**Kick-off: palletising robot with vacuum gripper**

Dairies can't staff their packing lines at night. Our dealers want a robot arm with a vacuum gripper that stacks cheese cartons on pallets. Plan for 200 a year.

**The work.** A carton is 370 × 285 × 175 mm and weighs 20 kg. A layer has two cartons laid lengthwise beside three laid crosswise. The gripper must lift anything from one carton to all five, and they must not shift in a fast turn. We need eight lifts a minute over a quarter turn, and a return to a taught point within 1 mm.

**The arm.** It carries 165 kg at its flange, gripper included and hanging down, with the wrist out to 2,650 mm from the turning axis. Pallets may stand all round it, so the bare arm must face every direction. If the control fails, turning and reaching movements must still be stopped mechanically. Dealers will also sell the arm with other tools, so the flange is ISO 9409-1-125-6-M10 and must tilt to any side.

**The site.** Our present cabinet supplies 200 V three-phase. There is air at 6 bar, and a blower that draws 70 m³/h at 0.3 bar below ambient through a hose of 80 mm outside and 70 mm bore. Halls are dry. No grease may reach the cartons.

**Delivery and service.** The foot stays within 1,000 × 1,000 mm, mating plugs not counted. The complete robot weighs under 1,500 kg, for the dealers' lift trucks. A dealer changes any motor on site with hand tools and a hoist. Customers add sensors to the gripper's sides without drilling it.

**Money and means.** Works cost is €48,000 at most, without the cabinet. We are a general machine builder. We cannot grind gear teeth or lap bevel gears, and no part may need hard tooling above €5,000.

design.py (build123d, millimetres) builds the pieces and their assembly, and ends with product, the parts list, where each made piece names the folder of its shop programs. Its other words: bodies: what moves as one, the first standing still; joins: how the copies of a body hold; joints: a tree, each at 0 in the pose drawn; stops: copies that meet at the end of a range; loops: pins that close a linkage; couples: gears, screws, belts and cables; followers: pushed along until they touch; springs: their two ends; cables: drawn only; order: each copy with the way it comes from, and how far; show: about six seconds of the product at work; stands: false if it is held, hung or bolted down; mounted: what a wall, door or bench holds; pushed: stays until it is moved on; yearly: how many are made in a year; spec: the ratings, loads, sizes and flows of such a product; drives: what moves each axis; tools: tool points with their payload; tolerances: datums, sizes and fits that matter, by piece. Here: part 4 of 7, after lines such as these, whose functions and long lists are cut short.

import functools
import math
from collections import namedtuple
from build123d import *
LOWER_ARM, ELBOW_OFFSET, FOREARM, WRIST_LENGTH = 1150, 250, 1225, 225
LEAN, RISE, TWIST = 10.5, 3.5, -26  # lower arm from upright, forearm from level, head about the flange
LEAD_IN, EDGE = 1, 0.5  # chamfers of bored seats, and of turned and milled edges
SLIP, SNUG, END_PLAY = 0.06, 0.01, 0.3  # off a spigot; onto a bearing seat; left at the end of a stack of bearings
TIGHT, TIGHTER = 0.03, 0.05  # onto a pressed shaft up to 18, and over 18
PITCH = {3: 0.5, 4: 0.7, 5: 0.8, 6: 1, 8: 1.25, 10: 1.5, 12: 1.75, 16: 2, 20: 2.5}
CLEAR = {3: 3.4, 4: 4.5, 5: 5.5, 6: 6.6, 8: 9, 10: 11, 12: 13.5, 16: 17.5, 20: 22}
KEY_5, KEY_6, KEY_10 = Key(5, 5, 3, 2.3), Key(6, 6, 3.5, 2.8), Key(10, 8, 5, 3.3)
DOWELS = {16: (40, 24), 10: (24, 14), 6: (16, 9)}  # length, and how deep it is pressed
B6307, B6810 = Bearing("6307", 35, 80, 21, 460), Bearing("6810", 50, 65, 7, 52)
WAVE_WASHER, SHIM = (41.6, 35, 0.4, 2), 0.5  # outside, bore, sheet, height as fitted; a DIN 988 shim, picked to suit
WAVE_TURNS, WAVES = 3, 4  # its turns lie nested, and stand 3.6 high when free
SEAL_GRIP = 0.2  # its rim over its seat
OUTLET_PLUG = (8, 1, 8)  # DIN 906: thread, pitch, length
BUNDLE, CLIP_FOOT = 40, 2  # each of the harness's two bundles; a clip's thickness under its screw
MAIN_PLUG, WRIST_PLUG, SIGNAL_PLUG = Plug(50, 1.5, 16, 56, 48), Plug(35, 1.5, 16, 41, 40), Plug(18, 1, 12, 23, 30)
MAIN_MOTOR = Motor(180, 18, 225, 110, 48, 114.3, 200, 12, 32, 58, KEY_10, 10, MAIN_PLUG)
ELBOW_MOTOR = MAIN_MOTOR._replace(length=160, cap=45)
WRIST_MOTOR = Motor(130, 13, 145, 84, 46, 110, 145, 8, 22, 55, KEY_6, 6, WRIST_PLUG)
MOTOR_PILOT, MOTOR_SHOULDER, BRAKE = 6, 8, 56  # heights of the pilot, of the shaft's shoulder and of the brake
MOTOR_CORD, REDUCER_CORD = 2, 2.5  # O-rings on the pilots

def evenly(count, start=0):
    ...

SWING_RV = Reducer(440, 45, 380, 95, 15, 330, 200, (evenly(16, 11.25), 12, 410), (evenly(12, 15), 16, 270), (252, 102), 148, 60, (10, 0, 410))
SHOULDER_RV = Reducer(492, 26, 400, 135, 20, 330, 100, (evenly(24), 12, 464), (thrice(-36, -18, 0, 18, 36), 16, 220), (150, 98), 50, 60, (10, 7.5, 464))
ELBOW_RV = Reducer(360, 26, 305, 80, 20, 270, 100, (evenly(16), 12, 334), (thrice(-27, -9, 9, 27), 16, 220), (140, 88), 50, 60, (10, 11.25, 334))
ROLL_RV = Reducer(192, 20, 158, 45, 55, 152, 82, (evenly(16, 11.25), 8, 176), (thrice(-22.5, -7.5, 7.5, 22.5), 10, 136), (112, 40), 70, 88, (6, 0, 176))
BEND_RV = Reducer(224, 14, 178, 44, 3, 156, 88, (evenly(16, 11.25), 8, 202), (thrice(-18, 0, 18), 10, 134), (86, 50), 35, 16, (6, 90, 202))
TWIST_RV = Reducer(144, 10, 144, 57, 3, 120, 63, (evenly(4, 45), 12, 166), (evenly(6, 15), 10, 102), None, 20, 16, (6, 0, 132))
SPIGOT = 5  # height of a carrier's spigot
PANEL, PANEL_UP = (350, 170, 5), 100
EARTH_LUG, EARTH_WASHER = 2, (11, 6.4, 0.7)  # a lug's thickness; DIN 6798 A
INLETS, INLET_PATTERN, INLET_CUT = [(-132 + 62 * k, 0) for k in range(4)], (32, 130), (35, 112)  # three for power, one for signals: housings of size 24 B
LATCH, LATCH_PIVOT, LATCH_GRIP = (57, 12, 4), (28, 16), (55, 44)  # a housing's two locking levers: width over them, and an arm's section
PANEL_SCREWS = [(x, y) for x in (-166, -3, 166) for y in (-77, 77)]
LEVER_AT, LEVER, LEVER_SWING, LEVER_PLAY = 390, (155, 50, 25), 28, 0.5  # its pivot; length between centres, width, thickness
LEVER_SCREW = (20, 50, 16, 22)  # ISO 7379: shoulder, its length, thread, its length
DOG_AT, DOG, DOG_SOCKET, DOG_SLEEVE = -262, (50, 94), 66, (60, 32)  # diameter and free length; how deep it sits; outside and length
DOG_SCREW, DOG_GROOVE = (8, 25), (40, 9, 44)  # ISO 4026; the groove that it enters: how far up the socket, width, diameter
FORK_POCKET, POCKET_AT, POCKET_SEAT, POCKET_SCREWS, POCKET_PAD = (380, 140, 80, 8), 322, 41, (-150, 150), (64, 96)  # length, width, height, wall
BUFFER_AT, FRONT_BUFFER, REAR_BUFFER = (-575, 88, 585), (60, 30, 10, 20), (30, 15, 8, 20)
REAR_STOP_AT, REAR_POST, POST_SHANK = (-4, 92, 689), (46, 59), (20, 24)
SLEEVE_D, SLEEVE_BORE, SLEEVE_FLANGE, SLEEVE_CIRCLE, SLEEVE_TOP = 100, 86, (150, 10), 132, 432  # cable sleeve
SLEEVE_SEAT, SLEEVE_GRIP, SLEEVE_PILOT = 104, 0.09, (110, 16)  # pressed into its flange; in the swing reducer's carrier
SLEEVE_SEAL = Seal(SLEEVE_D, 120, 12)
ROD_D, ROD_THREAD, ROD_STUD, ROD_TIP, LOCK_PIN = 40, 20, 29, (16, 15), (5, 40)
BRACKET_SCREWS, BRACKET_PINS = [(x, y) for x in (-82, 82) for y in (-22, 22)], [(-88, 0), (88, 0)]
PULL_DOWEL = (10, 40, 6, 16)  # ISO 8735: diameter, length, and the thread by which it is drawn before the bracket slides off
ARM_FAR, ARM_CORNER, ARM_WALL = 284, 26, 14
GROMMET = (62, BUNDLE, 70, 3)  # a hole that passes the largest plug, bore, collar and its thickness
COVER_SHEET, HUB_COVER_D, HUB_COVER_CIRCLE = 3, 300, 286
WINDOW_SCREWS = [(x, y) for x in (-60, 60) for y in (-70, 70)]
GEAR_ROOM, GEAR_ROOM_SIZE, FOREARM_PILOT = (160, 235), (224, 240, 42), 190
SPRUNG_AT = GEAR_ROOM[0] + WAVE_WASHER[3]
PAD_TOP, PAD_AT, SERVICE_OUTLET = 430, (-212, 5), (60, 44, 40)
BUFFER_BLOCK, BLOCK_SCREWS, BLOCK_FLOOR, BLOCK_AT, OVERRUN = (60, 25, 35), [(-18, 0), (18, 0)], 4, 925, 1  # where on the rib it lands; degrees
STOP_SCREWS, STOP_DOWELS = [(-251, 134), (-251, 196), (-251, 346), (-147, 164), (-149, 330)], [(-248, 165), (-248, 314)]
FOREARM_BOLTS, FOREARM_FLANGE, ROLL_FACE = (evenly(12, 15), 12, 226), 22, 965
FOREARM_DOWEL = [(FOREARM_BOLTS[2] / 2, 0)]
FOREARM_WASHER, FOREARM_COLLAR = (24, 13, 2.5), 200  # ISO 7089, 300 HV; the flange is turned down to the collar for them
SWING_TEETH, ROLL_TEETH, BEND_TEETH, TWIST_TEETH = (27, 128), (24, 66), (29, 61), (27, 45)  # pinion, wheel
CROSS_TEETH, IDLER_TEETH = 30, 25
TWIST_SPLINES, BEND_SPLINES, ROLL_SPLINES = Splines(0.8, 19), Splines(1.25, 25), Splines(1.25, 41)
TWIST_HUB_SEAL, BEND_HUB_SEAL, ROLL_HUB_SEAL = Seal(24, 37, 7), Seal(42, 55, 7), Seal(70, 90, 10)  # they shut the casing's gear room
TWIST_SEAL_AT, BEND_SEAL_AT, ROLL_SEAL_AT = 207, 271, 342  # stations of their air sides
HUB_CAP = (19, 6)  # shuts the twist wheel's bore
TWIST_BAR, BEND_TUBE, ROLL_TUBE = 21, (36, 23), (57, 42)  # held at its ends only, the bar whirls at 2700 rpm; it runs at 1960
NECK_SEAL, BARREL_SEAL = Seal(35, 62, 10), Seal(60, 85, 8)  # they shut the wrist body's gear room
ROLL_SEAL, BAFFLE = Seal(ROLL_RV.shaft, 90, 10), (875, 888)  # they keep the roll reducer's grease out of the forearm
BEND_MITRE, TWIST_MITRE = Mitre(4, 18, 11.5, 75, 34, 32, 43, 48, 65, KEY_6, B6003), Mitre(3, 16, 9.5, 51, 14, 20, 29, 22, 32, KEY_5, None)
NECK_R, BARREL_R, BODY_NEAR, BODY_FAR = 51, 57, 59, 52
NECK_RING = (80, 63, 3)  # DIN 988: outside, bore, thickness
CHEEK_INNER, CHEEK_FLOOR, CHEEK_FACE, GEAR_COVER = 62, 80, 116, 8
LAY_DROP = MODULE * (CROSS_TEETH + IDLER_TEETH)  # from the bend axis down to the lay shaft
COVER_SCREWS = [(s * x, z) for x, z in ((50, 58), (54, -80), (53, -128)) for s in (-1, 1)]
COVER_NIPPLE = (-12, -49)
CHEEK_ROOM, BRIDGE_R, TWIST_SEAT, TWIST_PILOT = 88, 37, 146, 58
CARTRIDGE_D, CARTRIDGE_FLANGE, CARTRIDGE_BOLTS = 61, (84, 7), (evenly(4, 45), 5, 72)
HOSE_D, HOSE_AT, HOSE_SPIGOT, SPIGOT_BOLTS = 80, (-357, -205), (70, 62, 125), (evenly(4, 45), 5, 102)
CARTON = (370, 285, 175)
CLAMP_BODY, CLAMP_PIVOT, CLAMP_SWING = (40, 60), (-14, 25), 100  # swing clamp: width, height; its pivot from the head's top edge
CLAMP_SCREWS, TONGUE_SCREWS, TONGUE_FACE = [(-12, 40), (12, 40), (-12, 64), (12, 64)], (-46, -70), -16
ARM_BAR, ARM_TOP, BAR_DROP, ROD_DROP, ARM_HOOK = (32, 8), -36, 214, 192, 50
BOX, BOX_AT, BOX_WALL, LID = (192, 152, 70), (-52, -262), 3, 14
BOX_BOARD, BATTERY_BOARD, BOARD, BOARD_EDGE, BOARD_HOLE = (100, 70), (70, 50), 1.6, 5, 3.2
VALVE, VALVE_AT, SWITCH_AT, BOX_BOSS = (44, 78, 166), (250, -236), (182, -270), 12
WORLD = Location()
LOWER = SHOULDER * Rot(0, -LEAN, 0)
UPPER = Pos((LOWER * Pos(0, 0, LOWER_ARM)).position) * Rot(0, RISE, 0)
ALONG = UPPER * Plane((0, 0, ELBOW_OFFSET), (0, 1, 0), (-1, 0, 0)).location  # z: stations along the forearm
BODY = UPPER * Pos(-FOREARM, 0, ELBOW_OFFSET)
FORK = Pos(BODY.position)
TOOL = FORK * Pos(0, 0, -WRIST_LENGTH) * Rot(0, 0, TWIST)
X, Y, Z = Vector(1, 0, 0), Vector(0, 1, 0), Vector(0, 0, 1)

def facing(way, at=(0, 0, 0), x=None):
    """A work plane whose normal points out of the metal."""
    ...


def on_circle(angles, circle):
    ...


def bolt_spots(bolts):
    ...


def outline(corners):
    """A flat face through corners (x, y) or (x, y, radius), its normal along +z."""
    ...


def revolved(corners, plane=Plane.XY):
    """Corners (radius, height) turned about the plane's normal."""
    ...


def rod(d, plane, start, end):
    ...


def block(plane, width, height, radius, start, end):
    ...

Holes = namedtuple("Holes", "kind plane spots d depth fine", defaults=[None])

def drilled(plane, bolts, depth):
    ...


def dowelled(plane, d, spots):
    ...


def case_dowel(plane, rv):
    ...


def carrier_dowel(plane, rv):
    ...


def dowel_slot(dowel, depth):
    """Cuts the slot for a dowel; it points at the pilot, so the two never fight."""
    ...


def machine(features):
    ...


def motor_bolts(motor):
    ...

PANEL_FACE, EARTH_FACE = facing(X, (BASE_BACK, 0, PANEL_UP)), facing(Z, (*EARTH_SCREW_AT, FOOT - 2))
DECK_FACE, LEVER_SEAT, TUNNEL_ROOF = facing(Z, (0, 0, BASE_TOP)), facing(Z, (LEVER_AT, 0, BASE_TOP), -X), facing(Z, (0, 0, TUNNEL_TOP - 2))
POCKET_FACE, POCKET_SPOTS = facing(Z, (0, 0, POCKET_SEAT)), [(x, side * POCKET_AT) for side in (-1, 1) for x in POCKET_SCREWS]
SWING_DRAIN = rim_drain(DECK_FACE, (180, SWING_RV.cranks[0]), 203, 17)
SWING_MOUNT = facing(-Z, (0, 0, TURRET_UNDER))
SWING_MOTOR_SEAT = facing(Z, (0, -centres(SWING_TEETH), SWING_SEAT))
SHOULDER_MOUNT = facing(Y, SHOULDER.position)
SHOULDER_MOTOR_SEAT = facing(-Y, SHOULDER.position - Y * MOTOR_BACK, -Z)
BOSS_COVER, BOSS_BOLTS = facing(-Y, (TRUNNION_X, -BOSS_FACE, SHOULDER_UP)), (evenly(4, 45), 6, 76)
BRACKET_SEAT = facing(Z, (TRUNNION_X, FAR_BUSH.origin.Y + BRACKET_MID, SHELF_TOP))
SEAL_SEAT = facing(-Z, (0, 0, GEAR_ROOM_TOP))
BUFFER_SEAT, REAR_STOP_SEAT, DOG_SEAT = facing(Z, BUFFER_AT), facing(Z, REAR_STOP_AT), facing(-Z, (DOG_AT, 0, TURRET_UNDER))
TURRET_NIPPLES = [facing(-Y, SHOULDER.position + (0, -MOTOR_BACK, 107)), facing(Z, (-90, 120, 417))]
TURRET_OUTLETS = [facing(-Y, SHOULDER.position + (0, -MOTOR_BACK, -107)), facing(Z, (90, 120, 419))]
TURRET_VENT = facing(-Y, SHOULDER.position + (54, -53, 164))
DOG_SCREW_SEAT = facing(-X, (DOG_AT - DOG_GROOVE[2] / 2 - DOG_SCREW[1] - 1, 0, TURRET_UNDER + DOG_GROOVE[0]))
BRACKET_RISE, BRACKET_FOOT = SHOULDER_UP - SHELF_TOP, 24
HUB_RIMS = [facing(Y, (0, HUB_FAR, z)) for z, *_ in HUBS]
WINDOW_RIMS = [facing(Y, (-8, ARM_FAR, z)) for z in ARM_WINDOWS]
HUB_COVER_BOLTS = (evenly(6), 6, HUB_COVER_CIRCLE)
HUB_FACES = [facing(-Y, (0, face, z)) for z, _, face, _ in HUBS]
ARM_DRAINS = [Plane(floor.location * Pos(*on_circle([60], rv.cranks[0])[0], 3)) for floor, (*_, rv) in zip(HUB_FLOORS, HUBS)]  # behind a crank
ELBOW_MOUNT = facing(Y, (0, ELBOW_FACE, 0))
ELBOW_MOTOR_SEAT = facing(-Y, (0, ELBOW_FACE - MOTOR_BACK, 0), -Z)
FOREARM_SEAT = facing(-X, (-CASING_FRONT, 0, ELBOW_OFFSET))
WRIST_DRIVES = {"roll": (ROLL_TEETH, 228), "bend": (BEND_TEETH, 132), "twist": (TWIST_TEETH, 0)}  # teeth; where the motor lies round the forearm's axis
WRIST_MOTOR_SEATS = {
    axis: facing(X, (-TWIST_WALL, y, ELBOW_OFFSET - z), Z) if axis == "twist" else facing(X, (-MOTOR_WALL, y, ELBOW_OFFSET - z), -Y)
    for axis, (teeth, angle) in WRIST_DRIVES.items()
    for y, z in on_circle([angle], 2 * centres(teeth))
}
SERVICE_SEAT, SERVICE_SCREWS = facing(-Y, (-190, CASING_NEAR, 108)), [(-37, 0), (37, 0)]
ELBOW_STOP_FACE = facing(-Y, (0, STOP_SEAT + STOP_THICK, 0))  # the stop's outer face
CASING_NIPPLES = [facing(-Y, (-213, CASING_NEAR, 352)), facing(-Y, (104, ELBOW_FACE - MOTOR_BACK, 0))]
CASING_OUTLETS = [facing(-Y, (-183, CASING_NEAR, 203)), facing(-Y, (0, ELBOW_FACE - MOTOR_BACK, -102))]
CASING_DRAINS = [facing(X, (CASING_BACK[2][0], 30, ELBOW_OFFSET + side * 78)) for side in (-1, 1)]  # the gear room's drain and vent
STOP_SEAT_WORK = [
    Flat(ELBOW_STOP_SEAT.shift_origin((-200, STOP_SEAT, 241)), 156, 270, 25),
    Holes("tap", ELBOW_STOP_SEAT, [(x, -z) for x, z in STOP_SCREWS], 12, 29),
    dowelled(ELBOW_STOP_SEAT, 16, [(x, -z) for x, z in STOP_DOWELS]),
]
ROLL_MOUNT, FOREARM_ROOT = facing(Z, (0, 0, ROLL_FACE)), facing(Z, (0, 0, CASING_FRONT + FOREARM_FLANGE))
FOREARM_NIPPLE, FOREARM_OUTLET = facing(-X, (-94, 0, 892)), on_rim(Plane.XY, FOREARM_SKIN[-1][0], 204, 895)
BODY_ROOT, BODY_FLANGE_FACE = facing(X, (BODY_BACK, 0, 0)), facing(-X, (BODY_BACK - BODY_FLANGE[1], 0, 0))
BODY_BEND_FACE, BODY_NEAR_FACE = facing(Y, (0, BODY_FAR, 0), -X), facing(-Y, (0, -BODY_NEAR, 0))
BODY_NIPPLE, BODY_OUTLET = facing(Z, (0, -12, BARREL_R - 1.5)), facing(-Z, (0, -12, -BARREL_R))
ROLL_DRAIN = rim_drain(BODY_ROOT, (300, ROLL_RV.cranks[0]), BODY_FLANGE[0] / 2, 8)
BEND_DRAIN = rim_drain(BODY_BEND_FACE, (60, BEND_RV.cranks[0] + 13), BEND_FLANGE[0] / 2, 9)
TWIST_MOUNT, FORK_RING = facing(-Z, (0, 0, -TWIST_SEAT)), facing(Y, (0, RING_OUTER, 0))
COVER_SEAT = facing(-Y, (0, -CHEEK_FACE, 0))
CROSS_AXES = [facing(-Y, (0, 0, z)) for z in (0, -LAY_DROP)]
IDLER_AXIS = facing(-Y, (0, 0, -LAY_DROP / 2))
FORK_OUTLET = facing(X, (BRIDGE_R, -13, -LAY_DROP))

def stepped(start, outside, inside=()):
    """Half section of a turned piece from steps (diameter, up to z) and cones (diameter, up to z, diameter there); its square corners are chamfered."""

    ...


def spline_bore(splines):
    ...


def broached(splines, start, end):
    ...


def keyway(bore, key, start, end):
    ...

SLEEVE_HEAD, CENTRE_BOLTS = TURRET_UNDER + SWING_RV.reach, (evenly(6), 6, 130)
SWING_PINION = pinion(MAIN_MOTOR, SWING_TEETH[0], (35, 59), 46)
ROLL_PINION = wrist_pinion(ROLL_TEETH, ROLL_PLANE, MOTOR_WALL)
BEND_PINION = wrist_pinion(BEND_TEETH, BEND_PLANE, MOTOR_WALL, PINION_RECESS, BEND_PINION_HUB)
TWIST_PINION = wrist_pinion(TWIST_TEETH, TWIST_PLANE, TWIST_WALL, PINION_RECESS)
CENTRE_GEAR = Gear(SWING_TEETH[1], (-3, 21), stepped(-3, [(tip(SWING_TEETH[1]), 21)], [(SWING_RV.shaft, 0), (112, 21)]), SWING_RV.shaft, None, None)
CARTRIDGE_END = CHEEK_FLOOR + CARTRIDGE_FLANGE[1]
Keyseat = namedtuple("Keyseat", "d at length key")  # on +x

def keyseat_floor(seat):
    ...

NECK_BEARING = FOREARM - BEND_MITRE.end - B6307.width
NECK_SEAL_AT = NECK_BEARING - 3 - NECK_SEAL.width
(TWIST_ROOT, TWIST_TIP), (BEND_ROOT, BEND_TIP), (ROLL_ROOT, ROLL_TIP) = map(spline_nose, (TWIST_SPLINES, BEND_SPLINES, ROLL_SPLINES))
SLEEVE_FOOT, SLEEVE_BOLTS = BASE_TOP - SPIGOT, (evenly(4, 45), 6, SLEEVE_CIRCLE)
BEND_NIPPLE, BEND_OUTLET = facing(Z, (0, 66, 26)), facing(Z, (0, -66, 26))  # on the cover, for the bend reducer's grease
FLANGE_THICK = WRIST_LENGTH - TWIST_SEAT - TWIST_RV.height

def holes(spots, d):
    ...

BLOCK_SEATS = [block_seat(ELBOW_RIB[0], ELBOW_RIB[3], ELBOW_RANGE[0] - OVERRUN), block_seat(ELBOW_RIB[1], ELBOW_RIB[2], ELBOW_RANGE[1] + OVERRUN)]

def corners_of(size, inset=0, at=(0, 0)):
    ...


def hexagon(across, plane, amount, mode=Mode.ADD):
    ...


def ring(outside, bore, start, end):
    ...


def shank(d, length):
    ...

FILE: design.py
def make_lock_pin():
    d, length = LOCK_PIN
    with BuildPart() as pin:
        add(revolved(stepped(-length / 2, [(d - 0.6, 1 - length / 2, d), (d, length / 2 - 1), (d, length / 2, d - 0.6)], [(0.6 * d, length / 2)])))
        Box(0.6, d, length, align=(Align.CENTER, Align.MAX, Align.CENTER), mode=Mode.SUBTRACT)
    return pin.part

def make_wave_washer():
    outside, bore, sheet, height = WAVE_WASHER
    pack = WAVE_TURNS * sheet
    waves = [(height - pack) / 2 * (1 + math.cos(math.radians(WAVES * a))) for a in evenly(12 * WAVES)]
    rims = [Edge.make_spline([(*spot, z) for spot, z in zip(on_circle(evenly(len(waves)), d), waves)], periodic=True) for d in (bore, outside)]
    with BuildPart() as washer:
        extrude(Face.make_surface_from_curves(*rims), amount=pack, dir=Z)
    return washer.part


def parallel_key(key, length):
    with BuildPart() as part:
        with BuildSketch():
            SlotOverall(length, key.width)
        extrude(amount=key.height)
    return part.part


def circlip(clip):
    r = clip.groove / 2
    with BuildPart() as part:
        with BuildSketch():
            with Locations((0, 0.2 * clip.back)):
                Circle(r + 0.8 * clip.back)
            Rectangle(2.6 * clip.lug, r + 0.9 * clip.lug, align=(Align.CENTER, Align.MAX))
            Circle(r, mode=Mode.SUBTRACT)
            Rectangle(0.7 * clip.lug, 2 * r, align=(Align.CENTER, Align.MAX), mode=Mode.SUBTRACT)
            holes([(side * 0.83 * clip.lug, -r - 0.4 * clip.lug) for side in (-1, 1)], 0.45 * clip.lug)
        extrude(amount=clip.thick)
    return part.part


def race(bearing):
    return bearing.bore + 0.32 * (bearing.d - bearing.bore)


def ball_track(bearing, play):
    return ring(bearing.d + bearing.bore - race(bearing) + 2 * play, bearing.bore + 1, 0.25 * bearing.width - play, 0.75 * bearing.width + play)


def inner_ring(bearing):
    with BuildPart() as inner:
        add([ring(race(bearing), bearing.bore, 0, bearing.width), ball_track(bearing, 0)])
    return inner.part


def outer_ring(bearing):
    with BuildPart() as outer:
        add(ring(bearing.d, race(bearing) + 0.1, 0, bearing.width))
        add(ball_track(bearing, 0.03), mode=Mode.SUBTRACT)
    return outer.part


def flanged_bush(bore, bush):
    with BuildPart() as part:
        add(revolved(stepped(-bush[1], [(bush[0] + TIGHTER, 0), (bush[2], bush[3])], [(bore, bush[3])])))
    return part.part


def o_ring(seat, cord):
    """In the groove of a pilot, squeezed a sixth by its seat."""
    with BuildPart() as part:
        Torus(seat / 2 - cord / 3, cord / 2)
    return part.part


def o_ring_groove(seat, cord, z):
    add(ring(seat + 1, seat - 5 * cord / 3, z - 0.65 * cord, z + 0.65 * cord), mode=Mode.SUBTRACT)


def lip_seal(size):
    """Its air side on z = 0; the lip and its garter spring look toward the grease."""
    r, room, width = size.shaft / 2, (size.d + SEAL_GRIP - size.shaft) / 2, size.width
    rim = [(0.93, 0), (1, 0.1), (1, 0.9), (0.93, 1), (0.76, 1), (0.72, 0.95), (0.72, 0.28)]
    lip = [(0.3, 0.28), (0.25, 0.42), (0.3, 0.56), (0.3, 0.76), (0.36, 0.8), (0.36, 0.88), (0.3, 0.95), (0.23, 0.95), (0, 0.72), (0.205, 0.28), (0.22, 0)]
    with BuildPart() as seal:
        with BuildSketch(Plane.XZ):
            add(outline([*[(r + a * room, b * width) for a, b in rim], *[(r + a * width, b * width) for a, b in lip]]))
            with Locations((r + 0.34 * width, 0.66 * width)):
                Circle(0.07 * width)
        revolve(axis=Axis.Z)
    return seal.part


def make_hub_cap():
    d, width = HUB_CAP
    with BuildPart() as cap:
        add(revolved(stepped(0, [(d + SEAL_GRIP, width)])))
        add(rod(d - 3, Plane.XY, 1.5, width), mode=Mode.SUBTRACT)
    return cap.part


def make_grease_nipple():
    with BuildPart() as nipple:
        add(revolved([(1, -5.5), (3, -5.5), (3, 0), (3, 4), (2.2, 5.5), (3.25, 7.5), (2, 10.5), (1, 10.5)]))
        hexagon(7, Plane.XY, 3)
    return nipple.part


def make_outlet_plug():
    d, _, length = OUTLET_PLUG
    with BuildPart() as plug:
        add(revolved([*shank(d, length), (d / 2, 0), (0, 0)]))
        hexagon(d / 2, Plane.XY, -length / 2, Mode.SUBTRACT)
    return plug.part


def stud_buffer(d, height, stud, length):
    with BuildPart() as buffer:
        add(revolved([*shank(stud, length), (stud / 2, 0), (d / 2, 0), (d / 2, height, 3), (0, height)]))
    return buffer.part


def make_elbow_buffer():
    with BuildPart() as buffer:
        add(block(Plane.XY, *BUFFER_BLOCK[:2], 2, 0, BUFFER_BLOCK[2]))
        with Locations([(x, y, BUFFER_BLOCK[2]) for x, y in BLOCK_SCREWS]):
            CounterBoreHole(CLEAR[6] / 2, 5.5, BUFFER_BLOCK[2] - BLOCK_FLOOR)
    return buffer.part


# ---------------------------------------------------------------- servo motor: its flange on z = 0, the shaft down, the sockets toward +x
def sockets(motor):
    """Power with brake, on the body; the encoder's, on the cap."""
    return facing(X, (motor.side / 2, 0, motor.length - 28)), facing(X, (motor.cap_d / 2 + 2, 0, motor.length + motor.cap / 2))


def motor_body(motor, start, end, inset=0):
    with BuildSketch(mode=Mode.PRIVATE) as section:
        Rectangle(motor.side - inset, motor.side - inset)
        Circle(motor.circle / 2 + motor.screw / 2, mode=Mode.INTERSECT)
        holes(on_circle(evenly(4, 45), motor.circle + motor.screw), 3.2 * motor.screw)  # ways for the key
    extrude(Plane.XY.offset(start) * section.sketch, end - start)


def motor_stator(motor):
    end = motor.length - BRAKE
    with BuildPart() as stator:
        with BuildSketch():
            Rectangle(motor.side, motor.side)
            Circle(motor.circle / 2 + 1.25 * motor.screw, mode=Mode.INTERSECT)
            holes(bolt_spots(motor_bolts(motor)), CLEAR[motor.screw])
        extrude(amount=motor.flange)
        motor_body(motor, motor.flange, 2 * motor.flange)
        motor_body(motor, 2 * motor.flange, end, 4)
        add(rod(motor.pilot - SLIP, Plane.XY, -MOTOR_PILOT, 0))
        o_ring_groove(motor.pilot, MOTOR_CORD, -MOTOR_PILOT / 2)
        add(rod(motor.shaft + 8.1, Plane.XY, -MOTOR_PILOT, end), mode=Mode.SUBTRACT)
        add(rod(0.55 * motor.side + 1, Plane.XY, motor.flange, end), mode=Mode.SUBTRACT)
    return stator.part


def motor_brake(motor):
    """The rear end shield, with the spring-applied brake in it."""
    start = motor.length - BRAKE
    with BuildPart() as brake:
        motor_body(motor, start, motor.length)
        with Locations([(x, y, motor.length) for x, y in on_circle(evenly(4, 45), 0.78 * motor.circle)]):
            Cylinder(0.5 * motor.screw, 8)  # heads of the tie bolts
        add(rod(motor.plug.thread, sockets(motor)[0], 0, motor.plug.socket))
        add(rod(motor.shaft + 8.1, Plane.XY, start, motor.length), mode=Mode.SUBTRACT)
        add(rod(0.6 * motor.side + 2, Plane.XY, start + 19.7, start + 28.3), mode=Mode.SUBTRACT)
    return brake.part


def motor_encoder(motor):
    with BuildPart() as cap:
        add(revolved([(0, 0), (motor.cap_d / 2, 0), (motor.cap_d / 2 - 1, motor.cap, 6), (0, motor.cap)], Plane.XY.offset(motor.length)))
        add(block(sockets(motor)[1], 28, 28, 3, -10, 0))
        add(rod(SIGNAL_PLUG.thread, sockets(motor)[1], 0, SIGNAL_PLUG.socket))
        add(rod(56, Plane.XY, motor.length, motor.length + 24), mode=Mode.SUBTRACT)
    return cap.part


def motor_rotor(motor):
    """Shaft with its key, magnets, brake disc and code disc."""
    end = motor.length - BRAKE
    with BuildPart() as rotor:
        add(revolved(stepped(-motor.reach, [(motor.shaft - 0.02, -MOTOR_SHOULDER), (motor.shaft + 8, motor.length + 12), (50, motor.length + 14)])))
        add(rod(0.55 * motor.side, Plane.XY, motor.flange + 0.1, end - 0.1))
        add(rod(0.6 * motor.side, Plane.XY, end + 20, end + 28))
        add(keyseat_floor(Keyseat(motor.shaft, 22 - motor.reach, 36, motor.key)) * parallel_key(motor.key, 36))
        add(rod(motor.end_screw, Plane.XY, -motor.reach, 30 - motor.reach), mode=Mode.SUBTRACT)
    return rotor.part


def cable_plug(plug):
    r = plug.d / 2
    with BuildPart() as part:
        add(
            revolved(
                [
                    (plug.thread / 2, 2), (r, 2), (r, plug.socket + 3), (r - 3, plug.socket + 4), (r - 3, plug.length - 9),
                    (r - 1.5, plug.length - 8), (r - 1.5, plug.length, 2), (0, plug.length), (0, plug.socket), (plug.thread / 2, plug.socket),
                ]
            )
        )
    return part.part


# ---------------------------------------------------------------- cycloidal reducer: case with pins, carrier with cranks and discs, input
def reducer_case(rv):
    with BuildPart() as case:
        add(revolved(stepped(-rv.pilot, [((rv.body if rv.cranks else TWIST_PILOT) - SLIP, 0), (rv.body - 0.1, rv.height - 3)])))
        with BuildSketch():
            Circle(rv.flange / 2) if rv.cranks else RectangleRounded(rv.flange, rv.flange, 13)
            holes(bolt_spots(rv.case_bolts), CLEAR[rv.case_bolts[1]])
        extrude(amount=rv.thick)
        dowel_slot(case_dowel(Plane.XY.offset(rv.thick), rv), rv.thick)
        if rv.pilot > 10:
            o_ring_groove(rv.body, REDUCER_CORD, -7)
        add(rod(rv.carrier + 0.1, Plane.XY, -rv.pilot if rv.cranks else 7, rv.height), mode=Mode.SUBTRACT)
        add(rod(rv.shaft + 0.1, Plane.XY, -rv.pilot, rv.height), mode=Mode.SUBTRACT)
        add(rod(rv.carrier + 3.1, Plane.XY, 11.9, rv.height - 13.9), mode=Mode.SUBTRACT)
    return case.part


def reducer_carrier(rv, bore, through=False):
    """With through bolts, the screws come from the input side, and a mitre gear's hub lies in the face."""
    back = -rv.pilot if rv.cranks else 8
    with BuildPart() as carrier:
        add(revolved(stepped(back, [(rv.carrier, 12), (rv.carrier + 3, rv.height - 14), (rv.carrier, rv.height), (rv.spigot - SLIP, rv.height + SPIGOT)])))
        for spot in on_circle(evenly(3, 60), rv.cranks[0]) if rv.cranks else ():
            crank = Plane.XY.shift_origin((*spot, 0))
            add([rod(0.18 * rv.cranks[1], crank, back - 14, back), rod(rv.cranks[1], crank, back - 12, back - 2)])  # a crank and its spur gear
            add(rod(0.35 * rv.cranks[1], crank, rv.height - 6, rv.height + SPIGOT), mode=Mode.SUBTRACT)
            for gap in on_circle(evenly(3), 0.27 * rv.cranks[1]):  # the grease's ways between the rollers of the crank's bearings
                add(Pos(gap) * rod(0.07 * rv.cranks[1], crank, back, rv.height), mode=Mode.SUBTRACT)
        add(
            [rod(rv.shaft + 0.1, Plane.XY, back, 28.1), rod(rv.shaft + 6.1, Plane.XY, 13.9, 22.1), rod(bore, Plane.XY, 28, rv.height + SPIGOT)],
            mode=Mode.SUBTRACT,
        )
        dowel_slot(carrier_dowel(Plane.XY.offset(rv.height), rv), 12)
        if through:
            machine(
                [
                    drilled(Plane.XY.offset(rv.height), rv.carrier_bolts, rv.height),
                    Holes("spot", facing(-Z, (0, 0, back)), bolt_spots(rv.carrier_bolts), 17.5, 13),
                ]
            )
        else:
            machine([Holes("drill", Plane.XY.offset(rv.height), bolt_spots(rv.carrier_bolts), rv.carrier_bolts[1], 2.2 * rv.carrier_bolts[1])])
        if rv == SWING_RV:
            machine([Holes("drill", Plane.XY.offset(rv.height + SPIGOT), bolt_spots(SLEEVE_BOLTS), 6, 14)])
    return carrier.part


BEND_STUB = (BEND_MITRE, 31, 62, Keyseat(BEND_MITRE.bore, 43, 18, KEY_6))
TWIST_STUB = (TWIST_MITRE, -16, -4, Keyseat(TWIST_MITRE.bore, -10, 10, KEY_5))


def reducer_input(rv, bore=0, key=None, stub=None):
    """A sleeve with a keyed bore, or a shaft with a shoulder and a stub (mitre gear, from, to, keyseat)."""
    with BuildPart() as shaft:
        add(rod(rv.shaft - 0.02, Plane.XY, -rv.reach if rv.cranks else stub[2], 28))
        add(rod(rv.shaft + 6, Plane.XY, 14, 22))
        if stub:
            mitre, start, end, seat = stub
            add(rod(mitre.bore + (TIGHTER if mitre.bore > 18 else TIGHT), Plane.XY, start, end))
            add(keyseat_floor(seat) * parallel_key(seat.key, seat.length), mode=Mode.SUBTRACT)
            if rv.cranks:
                add(rod(mitre.hub - 2, Plane.XY, 28.2, start))
                add(rod(rv.shaft - 0.02, Plane.XY, 28, start))
        elif key:
            add([rod(bore, Plane.XY, -rv.reach, 52 - rv.reach), rod(bore - 12, Plane.XY, -rv.reach, 28)], mode=Mode.SUBTRACT)
            keyway(bore, key, -rv.reach, 52 - rv.reach)
        else:
            add(rod(bore, Plane.XY, -rv.reach, 28), mode=Mode.SUBTRACT)
            machine([Holes("drill", facing(-Z, (0, 0, -rv.reach)), bolt_spots(CENTRE_BOLTS), 6, 18)])
    return shaft.part


def make_roll_input():
    """A splined sleeve; its end is coned for the lip seal."""
    back, d, bore = -ROLL_RV.reach, ROLL_RV.shaft - 0.02, spline_bore(ROLL_SPLINES)
    with BuildPart() as sleeve:
        add(revolved(stepped(back, [(d - 4, back + 5, d), (d, 14), (d + 6, 22), (d, 28)], [(ROLL_TIP + 1, back + 2.5, bore), (bore, back + 52), (ROLL_TUBE[1], 28)])))
        broached(ROLL_SPLINES, back, back + 50)
    return sleeve.part


# ---------------------------------------------------------------- electrics
def base_connector(*contacts):
    """contacts: (diameter, pitch across, pitch along, columns, rows)."""
    with BuildPart() as housing:
        with BuildSketch():
            RectangleRounded(INLET_PATTERN[0] + 11, INLET_PATTERN[1] + 10, 4)
            holes(corners_of(INLET_PATTERN), CLEAR[4])
        extrude(amount=4)
        add([block(Plane.XY, 43, 120, 5, 4, 29), block(Plane.XY, INLET_CUT[0] - 2, INLET_CUT[1] - 2, 3, -18, 0)])
        over, width, thick = LATCH
        for end in (-1, 1):
            pivot, grip = (Vector(end * y, z) for y, z in (LATCH_PIVOT, LATCH_GRIP))
            with BuildSketch(Plane.YZ.offset(-over / 2), Plane.YZ.offset(over / 2 - thick)):
                SlotCenterPoint((pivot + grip) / 2, grip, width)
            extrude(amount=thick)
            add([rod(8, facing(X, (0, point.X, point.Y)), thick - over / 2, over / 2 - thick) for point in (pivot, grip)])
        add(block(Plane.XY, 33, 110, 3, 14, 29), mode=Mode.SUBTRACT)
        for d, *grid in contacts:
            with Locations((0, 0, 19)), GridLocations(*grid):
                Cylinder(d / 2, 10)
    return housing.part


SERVICE_PORTS = [facing(Y, (x, SERVICE_OUTLET[1] / 2, 18)) for x in (-12, 13)]  # the head cable's socket, and the air coupling


def make_service_outlet():
    with BuildPart() as outlet_box:
        add(eared_box(SERVICE_OUTLET, 14, SERVICE_SCREWS[1][0], 5))
        add([rod(SIGNAL_PLUG.thread, SERVICE_PORTS[0], -6, SIGNAL_PLUG.socket), rod(17, SERVICE_PORTS[1], -6, 16)])
    return outlet_box.part


def make_earth_lug():
    """Its wire leaves along +x."""
    palm, tube, barrel, end = 11, 6.8, 9, 20.5
    mouth = facing(X, (end, 0, tube / 2))
    with BuildPart() as lug:
        with BuildSketch():
            Circle(palm / 2)
            Rectangle(palm / 2 + 0.1, palm, align=(Align.MIN, Align.CENTER))
            Circle(3.2, mode=Mode.SUBTRACT)
        extrude(amount=EARTH_LUG)
        with BuildSketch(facing(X, (palm / 2, 0, EARTH_LUG / 2))):
            RectangleRounded(palm, EARTH_LUG, 0.4)
        with BuildSketch(mouth.offset(-barrel)):
            RectangleRounded(tube, tube, tube / 2 - 0.02)
        loft()
        add(rod(tube, mouth, -barrel, 0))
        add([rod(4.8, mouth, -barrel, 0), rod(1.6, facing(Z, (end - barrel + 1.3, 0, 0)), tube / 2, 2 * tube)], mode=Mode.SUBTRACT)
    return lug.part


def p_clip(d, width, reach, height):
    """The screw on z, the bundle along y."""
    axis = facing(Y, (-reach, 0, height))
    with BuildPart() as clip:
        with BuildSketch():
            Circle(width / 2)
            Rectangle(reach, width, align=(Align.MAX, Align.CENTER))
            Circle(3.2, mode=Mode.SUBTRACT)
        extrude(amount=CLIP_FOOT)
        add(rod(2 * height - 0.2, axis, -width / 2, width / 2))
        add(rod(d, axis, -width / 2, width / 2), mode=Mode.SUBTRACT)
    return clip.part


def make_trunk_grommet():
    hole, bore, collar, lip = GROMMET
    with BuildPart() as grommet:
        add(revolved(stepped(-ARM_WALL - lip, [(hole + 3, -ARM_WALL), (hole + 0.6, 0), (collar, lip)], [(bore, lip)])))
    return grommet.part


def eared_box(size, radius, ears, screw):
    """A housing on z = 0 with a foot 3 thick, its two screw holes on x."""
    with BuildPart() as box:
        with BuildSketch():
            SlotOverall(2 * ears + 12, 12)
            holes([(-ears, 0), (ears, 0)], CLEAR[screw])
        extrude(amount=3)
        add(block(Plane.XY, *size[:2], radius, 0, size[2]))
        fillet(box.edges().group_by(Axis.Z)[-1], min(radius / 2, 6))
    return box.part


def make_valve_block():
    with BuildPart() as valves:
        add(eared_box(VALVE, 3, 32, 5))
        for y in (-VALVE[1] / 6, VALVE[1] / 6):  # three valves side by side
            add(Solid.make_box(VALVE[0], 1, 50, Plane((-VALVE[0] / 2, y - 0.5, 60))), mode=Mode.SUBTRACT)
        add(rod(30, facing(-X, (-VALVE[0] / 2, 8, VALVE[2] - 30)), 0, 12))
    return valves.part


def make_vacuum_switch():
    with BuildPart() as switch:
        add(eared_box((40, 24, 30), 3, 32, 5))
        add([rod(14, Plane.XY, 30, 78), block(Plane.XY, 36, 44, 4, 78, 146)])
        add(block(facing(-X, (-18, 0, 112)), 32, 24, 2, -1.5, 0), mode=Mode.SUBTRACT)  # its display
    return switch.part


def make_junction_box():
    """Its back on z = 0, open toward +z; it stands on the feet at -y."""
    with BuildPart() as box:
        add(block(Plane.XY, *BOX[:2], 8, 0, BOX[2]))
        add(block(Plane.XY, BOX[0] - 2 * BOX_WALL, BOX[1] - 2 * BOX_WALL, 5, BOX_WALL, BOX[2]), mode=Mode.SUBTRACT)
        for spots, d, height in ((corners_of(BOX, 8), 4, BOX[2]), (corners_of(BOX_BOARD, BOARD_EDGE), 3, BOX_BOSS)):
            with BuildSketch(Plane.XY.offset(BOX_WALL)):
                with Locations(spots):
                    Circle(2.75 * d - 4.5)
                holes(spots, d)
            extrude(amount=height - BOX_WALL)
        with BuildSketch(facing(Y, (0, -BOX[1] / 2, 10))):
            RectangleRounded(BOX[0] + 34, 18, 4)
            holes([(side * (BOX[0] / 2 + 9), 0) for side in (-1, 1)], CLEAR[5])
        extrude(amount=BOX_WALL)
        add([rod(16.2, gland, -BOX_WALL, 0) for gland in GLANDS], mode=Mode.SUBTRACT)
    return box.part


def make_box_lid():
    with BuildPart() as lid:
        add(block(Plane.XY, *BOX[:2], 8, 0, LID))
        fillet(lid.edges().group_by(Axis.Z)[-1], 3)
        add(block(Plane.XY, BOX[0] - 2 * BOX_WALL, BOX[1] - 2 * BOX_WALL, 36, 0, LID - BOX_WALL), mode=Mode.SUBTRACT)
        with Locations([(x, y, LID) for x, y in corners_of(BOX, 8)]):
            CounterBoreHole(CLEAR[4] / 2, 4, 6)
    return lid.part


def make_cable_gland():
    with BuildPart() as gland:
        add(revolved([(0, -8), (8, -8), (8, 6), (10.5, 6), (10.5, 25, 5), (0, 25)]))
        hexagon(19, Plane.XY, 3.5)
        add(rod(8.2, Plane.XY, -8, 25), mode=Mode.SUBTRACT)
    return gland.part


# ---------------------------------------------------------------- air and vacuum
CLAMP_AXIS = facing(X, (0, *CLAMP_PIVOT))


def make_swing_clamp():
    """Toggle head, cylinder and the sensor's socket."""
    width, height = CLAMP_BODY
    front = facing(-Y, (0, -30, height / 2))
    with BuildPart() as clamp:
        add([block(front, width, height, 3, -104, 0), block(front, width - 2, 44, 10, -186, -104), block(front, width, 48, 3, -200, -186)])
        add(rod(14, facing(-Y, (0, -30, 45)), -6, 0), mode=Mode.SUBTRACT)
        add(rod(14.1, CLAMP_AXIS, -width, width), mode=Mode.SUBTRACT)
        with Locations([(x, y, height) for x, y in CLAMP_SCREWS]):
            CounterBoreHole(CLEAR[6] / 2, 5.5, 20)
    return clamp.part


def make_clamp_stirrup():
    half, (y, z) = CLAMP_BODY[0] / 2 + 0.2, CLAMP_PIVOT
    with BuildPart() as stirrup:
        with BuildSketch(Plane.YZ):
            with Locations(CLAMP_PIVOT):
                Circle(12)
            Polygon((y - 10, z), (TONGUE_FACE, -40), (TONGUE_FACE, -53), (-3, -53), (y + 10, z), align=None)
        extrude(amount=half + 8, both=True)
        add(Solid.make_box(2 * half, 60, 100, Plane((-half, -40, -45))), mode=Mode.SUBTRACT)
        add([rod(14, CLAMP_AXIS, -half, half), Solid.make_box(ARM_BAR[0], -3 - TONGUE_FACE, 44, Plane((-ARM_BAR[0] / 2, TONGUE_FACE, -80)))])
        add([rod(5, facing(Y, (0, TONGUE_FACE, height)), 0, 14) for height in TONGUE_SCREWS], mode=Mode.SUBTRACT)
    return stirrup.part


def make_relief_valve():
    with BuildPart() as valve:
        add(revolved([*shank(12, 10), (6, 0), (10, 0), (10, 12), (18, 12), (18, 26, 8), (0, 26)]))
    return valve.part


def pipe_clamp(d, rise):
    """Its boss on z = 0, the hose or bundle along x."""
    axis = facing(X, (0, 0, rise))
    with BuildPart() as clamp:
        add([rod(d + 6, axis, -10, 10), block(axis, d + 30, 8, 2, -10, 10)])
        hexagon(14, Plane.XY, rise - d / 2)
        add([rod(d - 0.4, axis, -10, 10), rod(8, Plane.XY, 0, 13)], mode=Mode.SUBTRACT)
    return clamp.part


def make_hose_clip():
    with BuildPart() as clip:
        add([rod(HOSE_D + 1.4, Plane.XY, -6, 6), rod(11, facing(X, (0, HOSE_D / 2 + 5.5, 0)), -13, 13)])
        add(rod(HOSE_D - 0.4, Plane.XY, -6, 6), mode=Mode.SUBTRACT)
    return clip.part


def make_carton():
    with BuildPart() as carton:
        Box(*CARTON, align=(Align.MAX, Align.MIN, Align.MAX))
        fillet(carton.edges(), 4)
    return carton.part


# ================================================================ parts list: what each piece is, and the body and place of each copy
PIECES, COPIES, PRESSED = {}, {}, []
PAINT, BLACK = "#aeb09c paint", "#17181a paint"
GEAR_STEEL, SHAFT_STEEL = "case-hardening steel 16MnCr5", "alloy steel 42CrMo4"
RUBBER = {"material": "rubber NBR", "finish": "black rubber"}


def at(body, frame, plane=Plane.XY, spots=((0, 0),), lift=0, turn=0):
    """Copies on a body: at spots of a work plane in a link's frame, lifted off it and turned about its normal."""
    return [(body, frame * plane.location * Pos(x, y, lift) * Rot(0, 0, turn)) for x, y in spots]


def then(copies, *moves):
    return [(body, place * move) for body, place in copies for move in moves]


def made(name, material, finish, copies, **more):
    PIECES[name], COPIES[name] = {"folder": name.lower().replace(" ", "_"), "material": material, "finish": finish, **more}, copies


def bought(name, what, copies, **more):
    PIECES[name], COPIES[name] = {"bought": what, **more}, copies


def screws(name, d, length, copies, finish="blackened steel"):
    """Every screw goes in with threadlocker, which also seals it; those of the links and reducers are of class 12.9 in iron and steel.

    In aluminium they are of class 10.9 and go in two diameters or more; M12 is drawn up to 40 kN there, and M8 to 18.
    The motors' screws are of class 8.8, and go 1.8 diameters or more into aluminium.
    """
    bought(name, f"ISO4762 M{d}x{length}", copies, finish=finish)


def shaft_seal(name, size, seat, copies, grams):
    bought(name, "rotary shaft seal {} x {} x {}, type A, nbr".format(*size), copies, grams=grams, **RUBBER)
    PRESSED.append((f"{name}-1", seat))


def dowels(name, d, length, seats, what=None, **more):
    """seats: each piece and its reamed holes. The dowels are pressed into these, and slide into what they clock."""
    pins = [(piece, copy) for piece, reamed in seats for copy in at(*COPIES[piece][0], reamed.plane, reamed.spots, -DOWELS[d][1])]
    bought(name, what or f"ISO2338 {d}x{length}", [copy for _, copy in pins], **more)
    PRESSED.extend((f"{name}-{k}", f"{piece}-1") for k, (piece, _) in enumerate(pins, 1))


def thread(d, plane, start, end, spots=((0, 0),), male=False, pitch=None):
    return [
        {"male": male, "d": d, "pitch": pitch or PITCH[d], "from": plane.from_local_coords((x, y, start)), "to": plane.from_local_coords((x, y, end))}
        for x, y in spots
    ]


def meshing(angle, teeth, toward, other):
    """The angle at which a spur gear meshes with one at this angle, from which it lies in the direction toward."""
    return toward + 180 + 180 / other - (angle - toward) * teeth / other


FLIP = Rot(180, 0, 0)

# ---------------------------------------------------------------- links and covers
made("Base", "cast iron", PAINT, at("base", WORLD))
made("Fork pocket", "structural steel S355", BLACK, at("base", WORLD, POCKET_FACE, [(0, side * POCKET_AT) for side in (-1, 1)]))
made("Turret", "ductile iron", PAINT, at("turret", WORLD))
made("Trunnion bracket", "ductile iron", PAINT, at("turret", WORLD, BRACKET_SEAT))
made("Lower arm", "ductile iron", PAINT, at("lower arm", LOWER))
made("Elbow casing", "aluminium A356", PAINT, at("upper arm", UPPER))  # this and the forearm come from the foundry aged to T6
made("Forearm", "aluminium A356", PAINT, at("upper arm", ALONG))
made("Wrist body", "ductile iron", PAINT, at("wrist body", BODY))
made("Wrist fork", "ductile iron", PAINT, at("wrist fork", FORK))
made("Tool flange", "steel C45", "brass", at("tool", TOOL))
made("Hub cover", "steel DC01", PAINT, [copy for rim in HUB_RIMS for copy in at("lower arm", LOWER, rim)])
made("Window cover", "steel DC01", PAINT, [copy for rim in WINDOW_RIMS for copy in at("lower arm", LOWER, rim)])
made("Trunnion cover", "steel DC01", PAINT, at("turret", WORLD, BOSS_COVER))
made("Connector plate", "mild steel S235", PAINT, at("base", WORLD, PANEL_FACE))
made("Gear cover", "aluminium 6061-T6", PAINT, at("wrist fork", FORK, COVER_SEAT))
made("Bend cover", "aluminium 6061-T6", PAINT, at("wrist fork", FORK, FORK_RING, lift=BEND_RV.thick))
made("Cable sleeve", "steel C45", "blackened steel", at("base", WORLD))
made("Sleeve flange", "mild steel S235", "zinc steel", at("base", WORLD, facing(-Z, (0, 0, SLEEVE_FOOT))))
shaft_seal("Sleeve seal", SLEEVE_SEAL, "Turret-1", at("turret", WORLD, SEAL_SEAT, lift=-SLEEVE_SEAL.width), 90)
bought("Sleeve O-ring", "O-ring 105 x 2.5 NBR", at("base", WORLD, lift=SLEEVE_FOOT + SLEEVE_PILOT[1] / 2), grams=2, **RUBBER)

# ---------------------------------------------------------------- stops, a degree or so past the controller's limits
made("Swing dog", "structural steel S355", "blackened steel", at("turret", WORLD, DOG_SEAT))  # normalised, so that it bends without cracking
URETHANE = {"material": "TPU", "finish": "black rubber"}
bought("Dog sleeve", "polyurethane sleeve 50 x 60 x 32, 95 Shore A", at("turret", WORLD, DOG_SEAT, lift=DOG[1] - DOG_SLEEVE[1]), grams=33, **URETHANE)
made("Stop lever", "structural steel S355", "zinc steel", at("stop lever", WORLD, LEVER_SEAT, lift=LEVER_PLAY / 2))
made("Buffer post", "steel C45", PAINT, at("turret", WORLD, REAR_STOP_SEAT))
made("Elbow stop", "structural steel S355", PAINT, at("upper arm", UPPER, ELBOW_STOP_FACE))
bought(
    "Lever screw", "shoulder screw ISO 7379 20 x 50, M16", at("base", WORLD, LEVER_SEAT, lift=LEVER[2] + LEVER_PLAY), material="steel",
    finish="blackened steel", grams=225, threads=thread(LEVER_SCREW[2], Plane.XY.offset(-LEVER_SCREW[1]), 0, -LEVER_SCREW[3], male=True),
)
bought(
    "Elbow buffer", "polyurethane buffer block 60 x 25 x 35, 95 Shore A, on a steel plate with two holes for M6",
    [copy for seat in BLOCK_SEATS for copy in at(*COPIES["Elbow stop"][0], seat)], grams=85, **URETHANE
)
bought(
    "Front buffer", "polyurethane buffer 60 x 30 M10, 95 Shore A, one stud, bonded steel foot and cap", at("turret", WORLD, BUFFER_SEAT),
    grams=225, threads=thread(FRONT_BUFFER[2], Plane.XY, 0, -FRONT_BUFFER[3], male=True), **URETHANE
)
bought(
    "Stop buffer", "polyurethane buffer 30 x 15 M8, 95 Shore A, one stud", at("turret", WORLD, REAR_STOP_SEAT, lift=REAR_POST[1]),
    grams=30, threads=thread(REAR_BUFFER[2], Plane.XY, 0, -REAR_BUFFER[3], male=True), **URETHANE
)


def cover_screws(cover, spots, thick):
    return then(COPIES[cover], *[Pos(x, y, thick) for x, y in spots])


HUB_SCREWS = cover_screws("Hub cover", bolt_spots(HUB_COVER_BOLTS), COVER_SHEET)
HUB_CLIP = [HUB_SCREWS.pop(7)]  # the elbow cover's lower rear screw also holds a clip of the harness
screws("Hub cover screw", 6, 14, HUB_SCREWS + then(HUB_CLIP, Pos(0, 0, CLIP_FOOT)))
screws("Window screw", 6, 14, cover_screws("Window cover", WINDOW_SCREWS, COVER_SHEET))
screws("Trunnion cover screw", 6, 14, cover_screws("Trunnion cover", bolt_spots(BOSS_BOLTS), COVER_SHEET), PAINT)
screws("Connector plate screw", 6, 14, cover_screws("Connector plate", PANEL_SCREWS, PANEL[2]))
screws("Gear cover screw", 6, 20, cover_screws("Gear cover", COVER_SCREWS, GEAR_COVER), PAINT)
screws("Sleeve screw", 6, 20, cover_screws("Sleeve flange", bolt_spots(SLEEVE_BOLTS), SLEEVE_FLANGE[1]))
screws("Bracket screw", 16, 50, cover_screws("Trunnion bracket", BRACKET_SCREWS, BRACKET_FOOT))
screws("Pocket screw", 16, 40, at("base", WORLD, POCKET_FACE, POCKET_SPOTS, FORK_POCKET[3]))
bought("Forearm washer", "ISO7089 M12", at("upper arm", ALONG, FOREARM_ROOT, bolt_spots(FOREARM_BOLTS)), finish=PAINT)  # 125 MPa under it
screws("Forearm screw", 12, 50, cover_screws("Forearm washer", [(0, 0)], FOREARM_WASHER[2]), PAINT)
bought("Dog screw", "ISO4026 M{}x{}".format(*DOG_SCREW), at("turret", WORLD, DOG_SCREW_SEAT, lift=-1), finish=PAINT)
screws("Elbow stop screw", 12, 50, then(cover_screws("Elbow stop", STOP_SCREWS, 0), FLIP))
screws("Buffer screw", 6, 16, cover_screws("Elbow buffer", BLOCK_SCREWS, BLOCK_FLOOR))
dowels(
    "Large dowel", 10, DOWELS[10][0],
    [
        ("Base", carrier_dowel(DECK_FACE, SWING_RV)), ("Turret", case_dowel(SWING_MOUNT, SWING_RV)), ("Turret", case_dowel(SHOULDER_MOUNT, SHOULDER_RV)),
        ("Lower arm", carrier_dowel(HUB_FACES[0], SHOULDER_RV)), ("Lower arm", carrier_dowel(HUB_FACES[1], ELBOW_RV)),
        ("Elbow casing", case_dowel(ELBOW_MOUNT, ELBOW_RV)), ("Elbow casing", dowelled(FOREARM_SEAT, 10, FOREARM_DOWEL)),
    ],
)
dowels(
    "Small dowel", 6, DOWELS[6][0],
    [
        ("Forearm", case_dowel(ROLL_MOUNT, ROLL_RV)), ("Wrist body", carrier_dowel(BODY_ROOT, ROLL_RV)),
        ("Wrist body", carrier_dowel(BODY_BEND_FACE, BEND_RV)), ("Wrist fork", case_dowel(FORK_RING, BEND_RV)),
        ("Wrist fork", case_dowel(TWIST_MOUNT, TWIST_RV)), ("Tool flange", carrier_dowel(Plane.XY.offset(FLANGE_THICK), TWIST_RV)),
    ],
)
HARD_PIN = {"material": "bearing steel 100Cr6", "finish": "ground steel"}
dowels(
    "Bracket dowel", *PULL_DOWEL[:2], [("Turret", dowelled(BRACKET_SEAT, 10, BRACKET_PINS))], "hardened pull dowel ISO 8735 10 m6 x 40, inside thread M6",
    grams=21, threads=thread(PULL_DOWEL[2], Plane.XY.offset(PULL_DOWEL[1]), 0, -PULL_DOWEL[3]), **HARD_PIN
)
dowels("Elbow stop dowel", 16, DOWELS[16][0], [("Elbow casing", STOP_SEAT_WORK[-1])], "hardened dowel pin 16 m6 x 40, steel, ISO 8734", grams=62, **HARD_PIN)

NIPPLES = [
    *[("turret", WORLD, port) for port in TURRET_NIPPLES], *[("upper arm", UPPER, port) for port in CASING_NIPPLES],
    ("upper arm", ALONG, FOREARM_NIPPLE), ("wrist body", BODY, BODY_NIPPLE), (*COPIES["Bend cover"][0], BEND_NIPPLE),
]
bought(
    "Grease nipple",
    "grease fitting M6 x 1, cone head",
    [copy for port in NIPPLES for copy in at(*port)] + cover_screws("Gear cover", [COVER_NIPPLE], GEAR_COVER),
    finish="zinc steel",
    grams=3,
    threads=thread(6, Plane.XY, 0, -5.5, male=True),
)
OUTLETS = [
    *[("turret", WORLD, port) for port in TURRET_OUTLETS],
    *[("upper arm", UPPER, port) for port in CASING_OUTLETS],
    ("upper arm", ALONG, FOREARM_OUTLET),
    ("wrist body", BODY, BODY_OUTLET),
    ("wrist fork", FORK, FORK_OUTLET),
    (*COPIES["Bend cover"][0], BEND_OUTLET),
    ("turret", WORLD, TURRET_VENT),
    *[("upper arm", UPPER, port) for port in CASING_DRAINS],
]
# New grease goes in on a reducer's input side and drives the old through it, to a drain behind its carrier.
# The plugs on the input sides only let the air out at the first filling
DRAINS = [
    ("base", WORLD, SWING_DRAIN[0].plane), *[("lower arm", LOWER, port) for port in ARM_DRAINS],
    *[("wrist body", BODY, drain[0].plane) for drain in (ROLL_DRAIN, BEND_DRAIN)],
    ("tool", TOOL, facing(-Z, (0, 0, FLANGE_THICK - SPIGOT))),  # in the twist carrier's bore, inside the tool flange
]
bought(
    "Outlet plug",
    "taper screw plug DIN906 M8x1, steel, hexagon socket 4",
    [copy for port in OUTLETS for copy in at(*port, lift=-EDGE)],
    material="mild steel S235",
    finish=PAINT,
    grams=2.5,
    threads=thread(OUTLET_PLUG[0], Plane.XY, 0, -OUTLET_PLUG[2], male=True, pitch=OUTLET_PLUG[1]),
)
PIECES["Drain plug"], COPIES["Drain plug"] = PIECES["Outlet plug"], [copy for port in DRAINS for copy in at(*port, lift=-EDGE)]

# ---------------------------------------------------------------- the gear trains, each gear turned so that it meshes with the one before
TWIST_TURN = 180 - (180 / TWIST_MITRE.teeth - RISE)
IDLER_TURN = meshing(0, CROSS_TEETH, -90, IDLER_TEETH)
LAY_TURN = meshing(IDLER_TURN, IDLER_TEETH, -90, CROSS_TEETH)
SHAFTS = {"roll": at("roll shaft", ALONG), "bend": at("bend shaft", ALONG), "twist": at("twist shaft", ALONG, turn=TWIST_TURN)}
CROSS_SHAFTS = at("cross shaft", FORK, CROSS_AXES[0]) + at("lay shaft", FORK, CROSS_AXES[1], turn=LAY_TURN)
BEND_INPUT = at("bend input", BODY, facing(Y), turn=180 / BEND_MITRE.teeth)
TWIST_INPUT = at("twist input", FORK, facing(-Z, (0, 0, -LAY_DROP), -Y), turn=180 / TWIST_MITRE.teeth - LAY_TURN - 90)
TO_APEX = Pos(0, 0, FOREARM) * FLIP
MOTORS = {  # motor, its link and seat, and the angle of its rotor
    "swing": (MAIN_MOTOR, "turret", WORLD * SWING_MOTOR_SEAT.location, meshing(0, SWING_TEETH[1], -90, SWING_TEETH[0])),
    "shoulder": (MAIN_MOTOR, "turret", WORLD * SHOULDER_MOTOR_SEAT.location, 90),
    "elbow": (ELBOW_MOTOR, "upper arm", UPPER * ELBOW_MOTOR_SEAT.location, 90),
    **{
        axis: (
            WRIST_MOTOR, "upper arm", UPPER * WRIST_MOTOR_SEATS[axis].location,
            (-90 if axis == "twist" else 180) - meshing(TWIST_TURN * (axis == "twist"), teeth[1], angle, teeth[0]),
        )
        for axis, (teeth, angle) in WRIST_DRIVES.items()
    },
}
ROTORS = {axis: at(f"{axis} rotor", seat, turn=turn) for axis, (_, _, seat, turn) in MOTORS.items()}
PINIONS = {"swing": SWING_PINION, "roll": ROLL_PINION, "bend": BEND_PINION, "twist": TWIST_PINION}
PINION_ENDS = {axis: then(ROTORS[axis], FLIP * Pos(0, 0, gear.keyed[1])) for axis, gear in PINIONS.items()}
for axis in PINIONS:
    made(f"{axis.title()} pinion", GEAR_STEEL, "steel", then(ROTORS[axis], FLIP))
for axis in SHAFTS:
    made(f"{axis.title()} wheel", GEAR_STEEL, "steel", [("roll shaft" if axis == "roll" else f"{axis} wheel", SHAFTS[axis][0][1])])
made("Centre gear", GEAR_STEEL, "steel", at("swing input", WORLD, lift=SLEEVE_HEAD))
made("Roll tube", SHAFT_STEEL, "steel", SHAFTS["roll"])
made("Bend tube", SHAFT_STEEL, "steel", SHAFTS["bend"])
made("Twist shaft", SHAFT_STEEL, "steel", SHAFTS["twist"])
made("Bend mitre", GEAR_STEEL, "steel", then(SHAFTS["bend"], TO_APEX) + BEND_INPUT)
made("Twist mitre", GEAR_STEEL, "steel", then(SHAFTS["twist"], TO_APEX) + CROSS_SHAFTS + TWIST_INPUT)
made("Cross shaft", SHAFT_STEEL, "steel", CROSS_SHAFTS)
made("Cross gear", GEAR_STEEL, "steel", [("cross gear", CROSS_SHAFTS[0][1]), CROSS_SHAFTS[1]])
made("Idler gear", GEAR_STEEL, "steel", at("idler", FORK, IDLER_AXIS, turn=IDLER_TURN))
made("Idler pin", SHAFT_STEEL, "steel", at("wrist fork", FORK, IDLER_AXIS))
made("Cartridge", "steel C45", "steel", [copy for axis in CROSS_AXES for copy in at("wrist fork", FORK, axis)])
made("Bearing sleeve", "mild steel S235", "steel", at("wrist body", ALONG))
made("Grease baffle", "aluminium 6061-T6", "aluminium", at("upper arm", ALONG))
shaft_seal("Roll seal", ROLL_SEAL, "Grease baffle-1", at("upper arm", ALONG, lift=BAFFLE[1] - EDGE - ROLL_SEAL.width), 55)
shaft_seal("Twist hub seal", TWIST_HUB_SEAL, "Bend wheel-1", at("bend wheel", ALONG, facing(-Z, Z * TWIST_SEAL_AT)), 9)
shaft_seal("Bend hub seal", BEND_HUB_SEAL, "Roll wheel-1", at("roll shaft", ALONG, facing(-Z, Z * BEND_SEAL_AT)), 15)
shaft_seal("Roll hub seal", ROLL_HUB_SEAL, "Forearm-1", at("upper arm", ALONG, facing(-Z, Z * ROLL_SEAL_AT)), 55)
shaft_seal("Neck seal", NECK_SEAL, "Bearing sleeve-1", at("wrist body", ALONG, lift=NECK_SEAL_AT), 55)
shaft_seal("Barrel seal", BARREL_SEAL, "Wrist body-1", at("wrist body", BODY, facing(Y), lift=END_PLAY - BODY_NEAR), 45)
bought("Hub cap", "sealing cap 19 x 6, rubber-covered steel", at("twist wheel", ALONG, lift=SPRUNG_AT + 1), grams=4, **RUBBER)
bought(
    "Wave washer", "wave spring washer for bearing 6004, 41.6 x 35 x 0.4, three nested turns, 300 N", at("upper arm", ALONG, lift=GEAR_ROOM[0]),
    material="spring steel", finish="blackened steel", flexible=True, grams=3.7,
)
for name, mitre, size, grams in (("Bend", BEND_MITRE, "35 x 45", 2.4), ("Twist", TWIST_MITRE, "14 x 20", 0.6)):
    shims = then(COPIES[f"{name} mitre"], Pos(0, 0, mitre.end - SHIM))
    bought(f"{name} shim", f"shim ring DIN 988 {size} x {SHIM}", shims, material="spring steel", finish="steel", grams=grams)
for name, what, station, grams in (
    ("Neck ring", f"support ring DIN 988 SS 63 x 80 x {NECK_RING[2]}", NECK_BEARING + B6307.width, 45),
    ("Neck shim", f"shim ring DIN 988 63 x 80 x {SHIM}", NECK_BEARING - SHIM, 7.5),
):
    bought(name, what, at("wrist body", ALONG, lift=station), material="spring steel", finish="steel", grams=grams)
screws("Centre gear screw", 6, 35, cover_screws("Centre gear", bolt_spots(CENTRE_BOLTS), CENTRE_GEAR.face[1]))
screws("Cartridge screw", 5, 16, cover_screws("Cartridge", bolt_spots(CARTRIDGE_BOLTS), CARTRIDGE_END))
bought("Large end washer", "shaft end washer 10.5 x 44 x 4", PINION_ENDS["swing"], material="steel", finish="blackened steel", grams=45)
bought(
    "End washer", "shaft end washer 6.4 x 32 x 3",
    PINION_ENDS["roll"] + PINION_ENDS["bend"] + PINION_ENDS["twist"], material="steel", finish="blackened steel", grams=18,
)
screws("Swing pinion screw", 10, 30, then(PINION_ENDS["swing"], Pos(0, 0, 4)))
screws("Roll pinion screw", 6, 50, then(PINION_ENDS["roll"], Pos(0, 0, 3)))
screws("Pinion screw", 6, 20, then(PINION_ENDS["bend"] + PINION_ENDS["twist"], Pos(0, 0, 3)))


def keys(shafts, seats):
    return then(shafts, *[keyseat_floor(seat).location for seat in seats])


STEEL, SPRINGY = {"material": "steel C45", "finish": "steel"}, {"material": "spring steel", "finish": "blackened steel", "flexible": True}
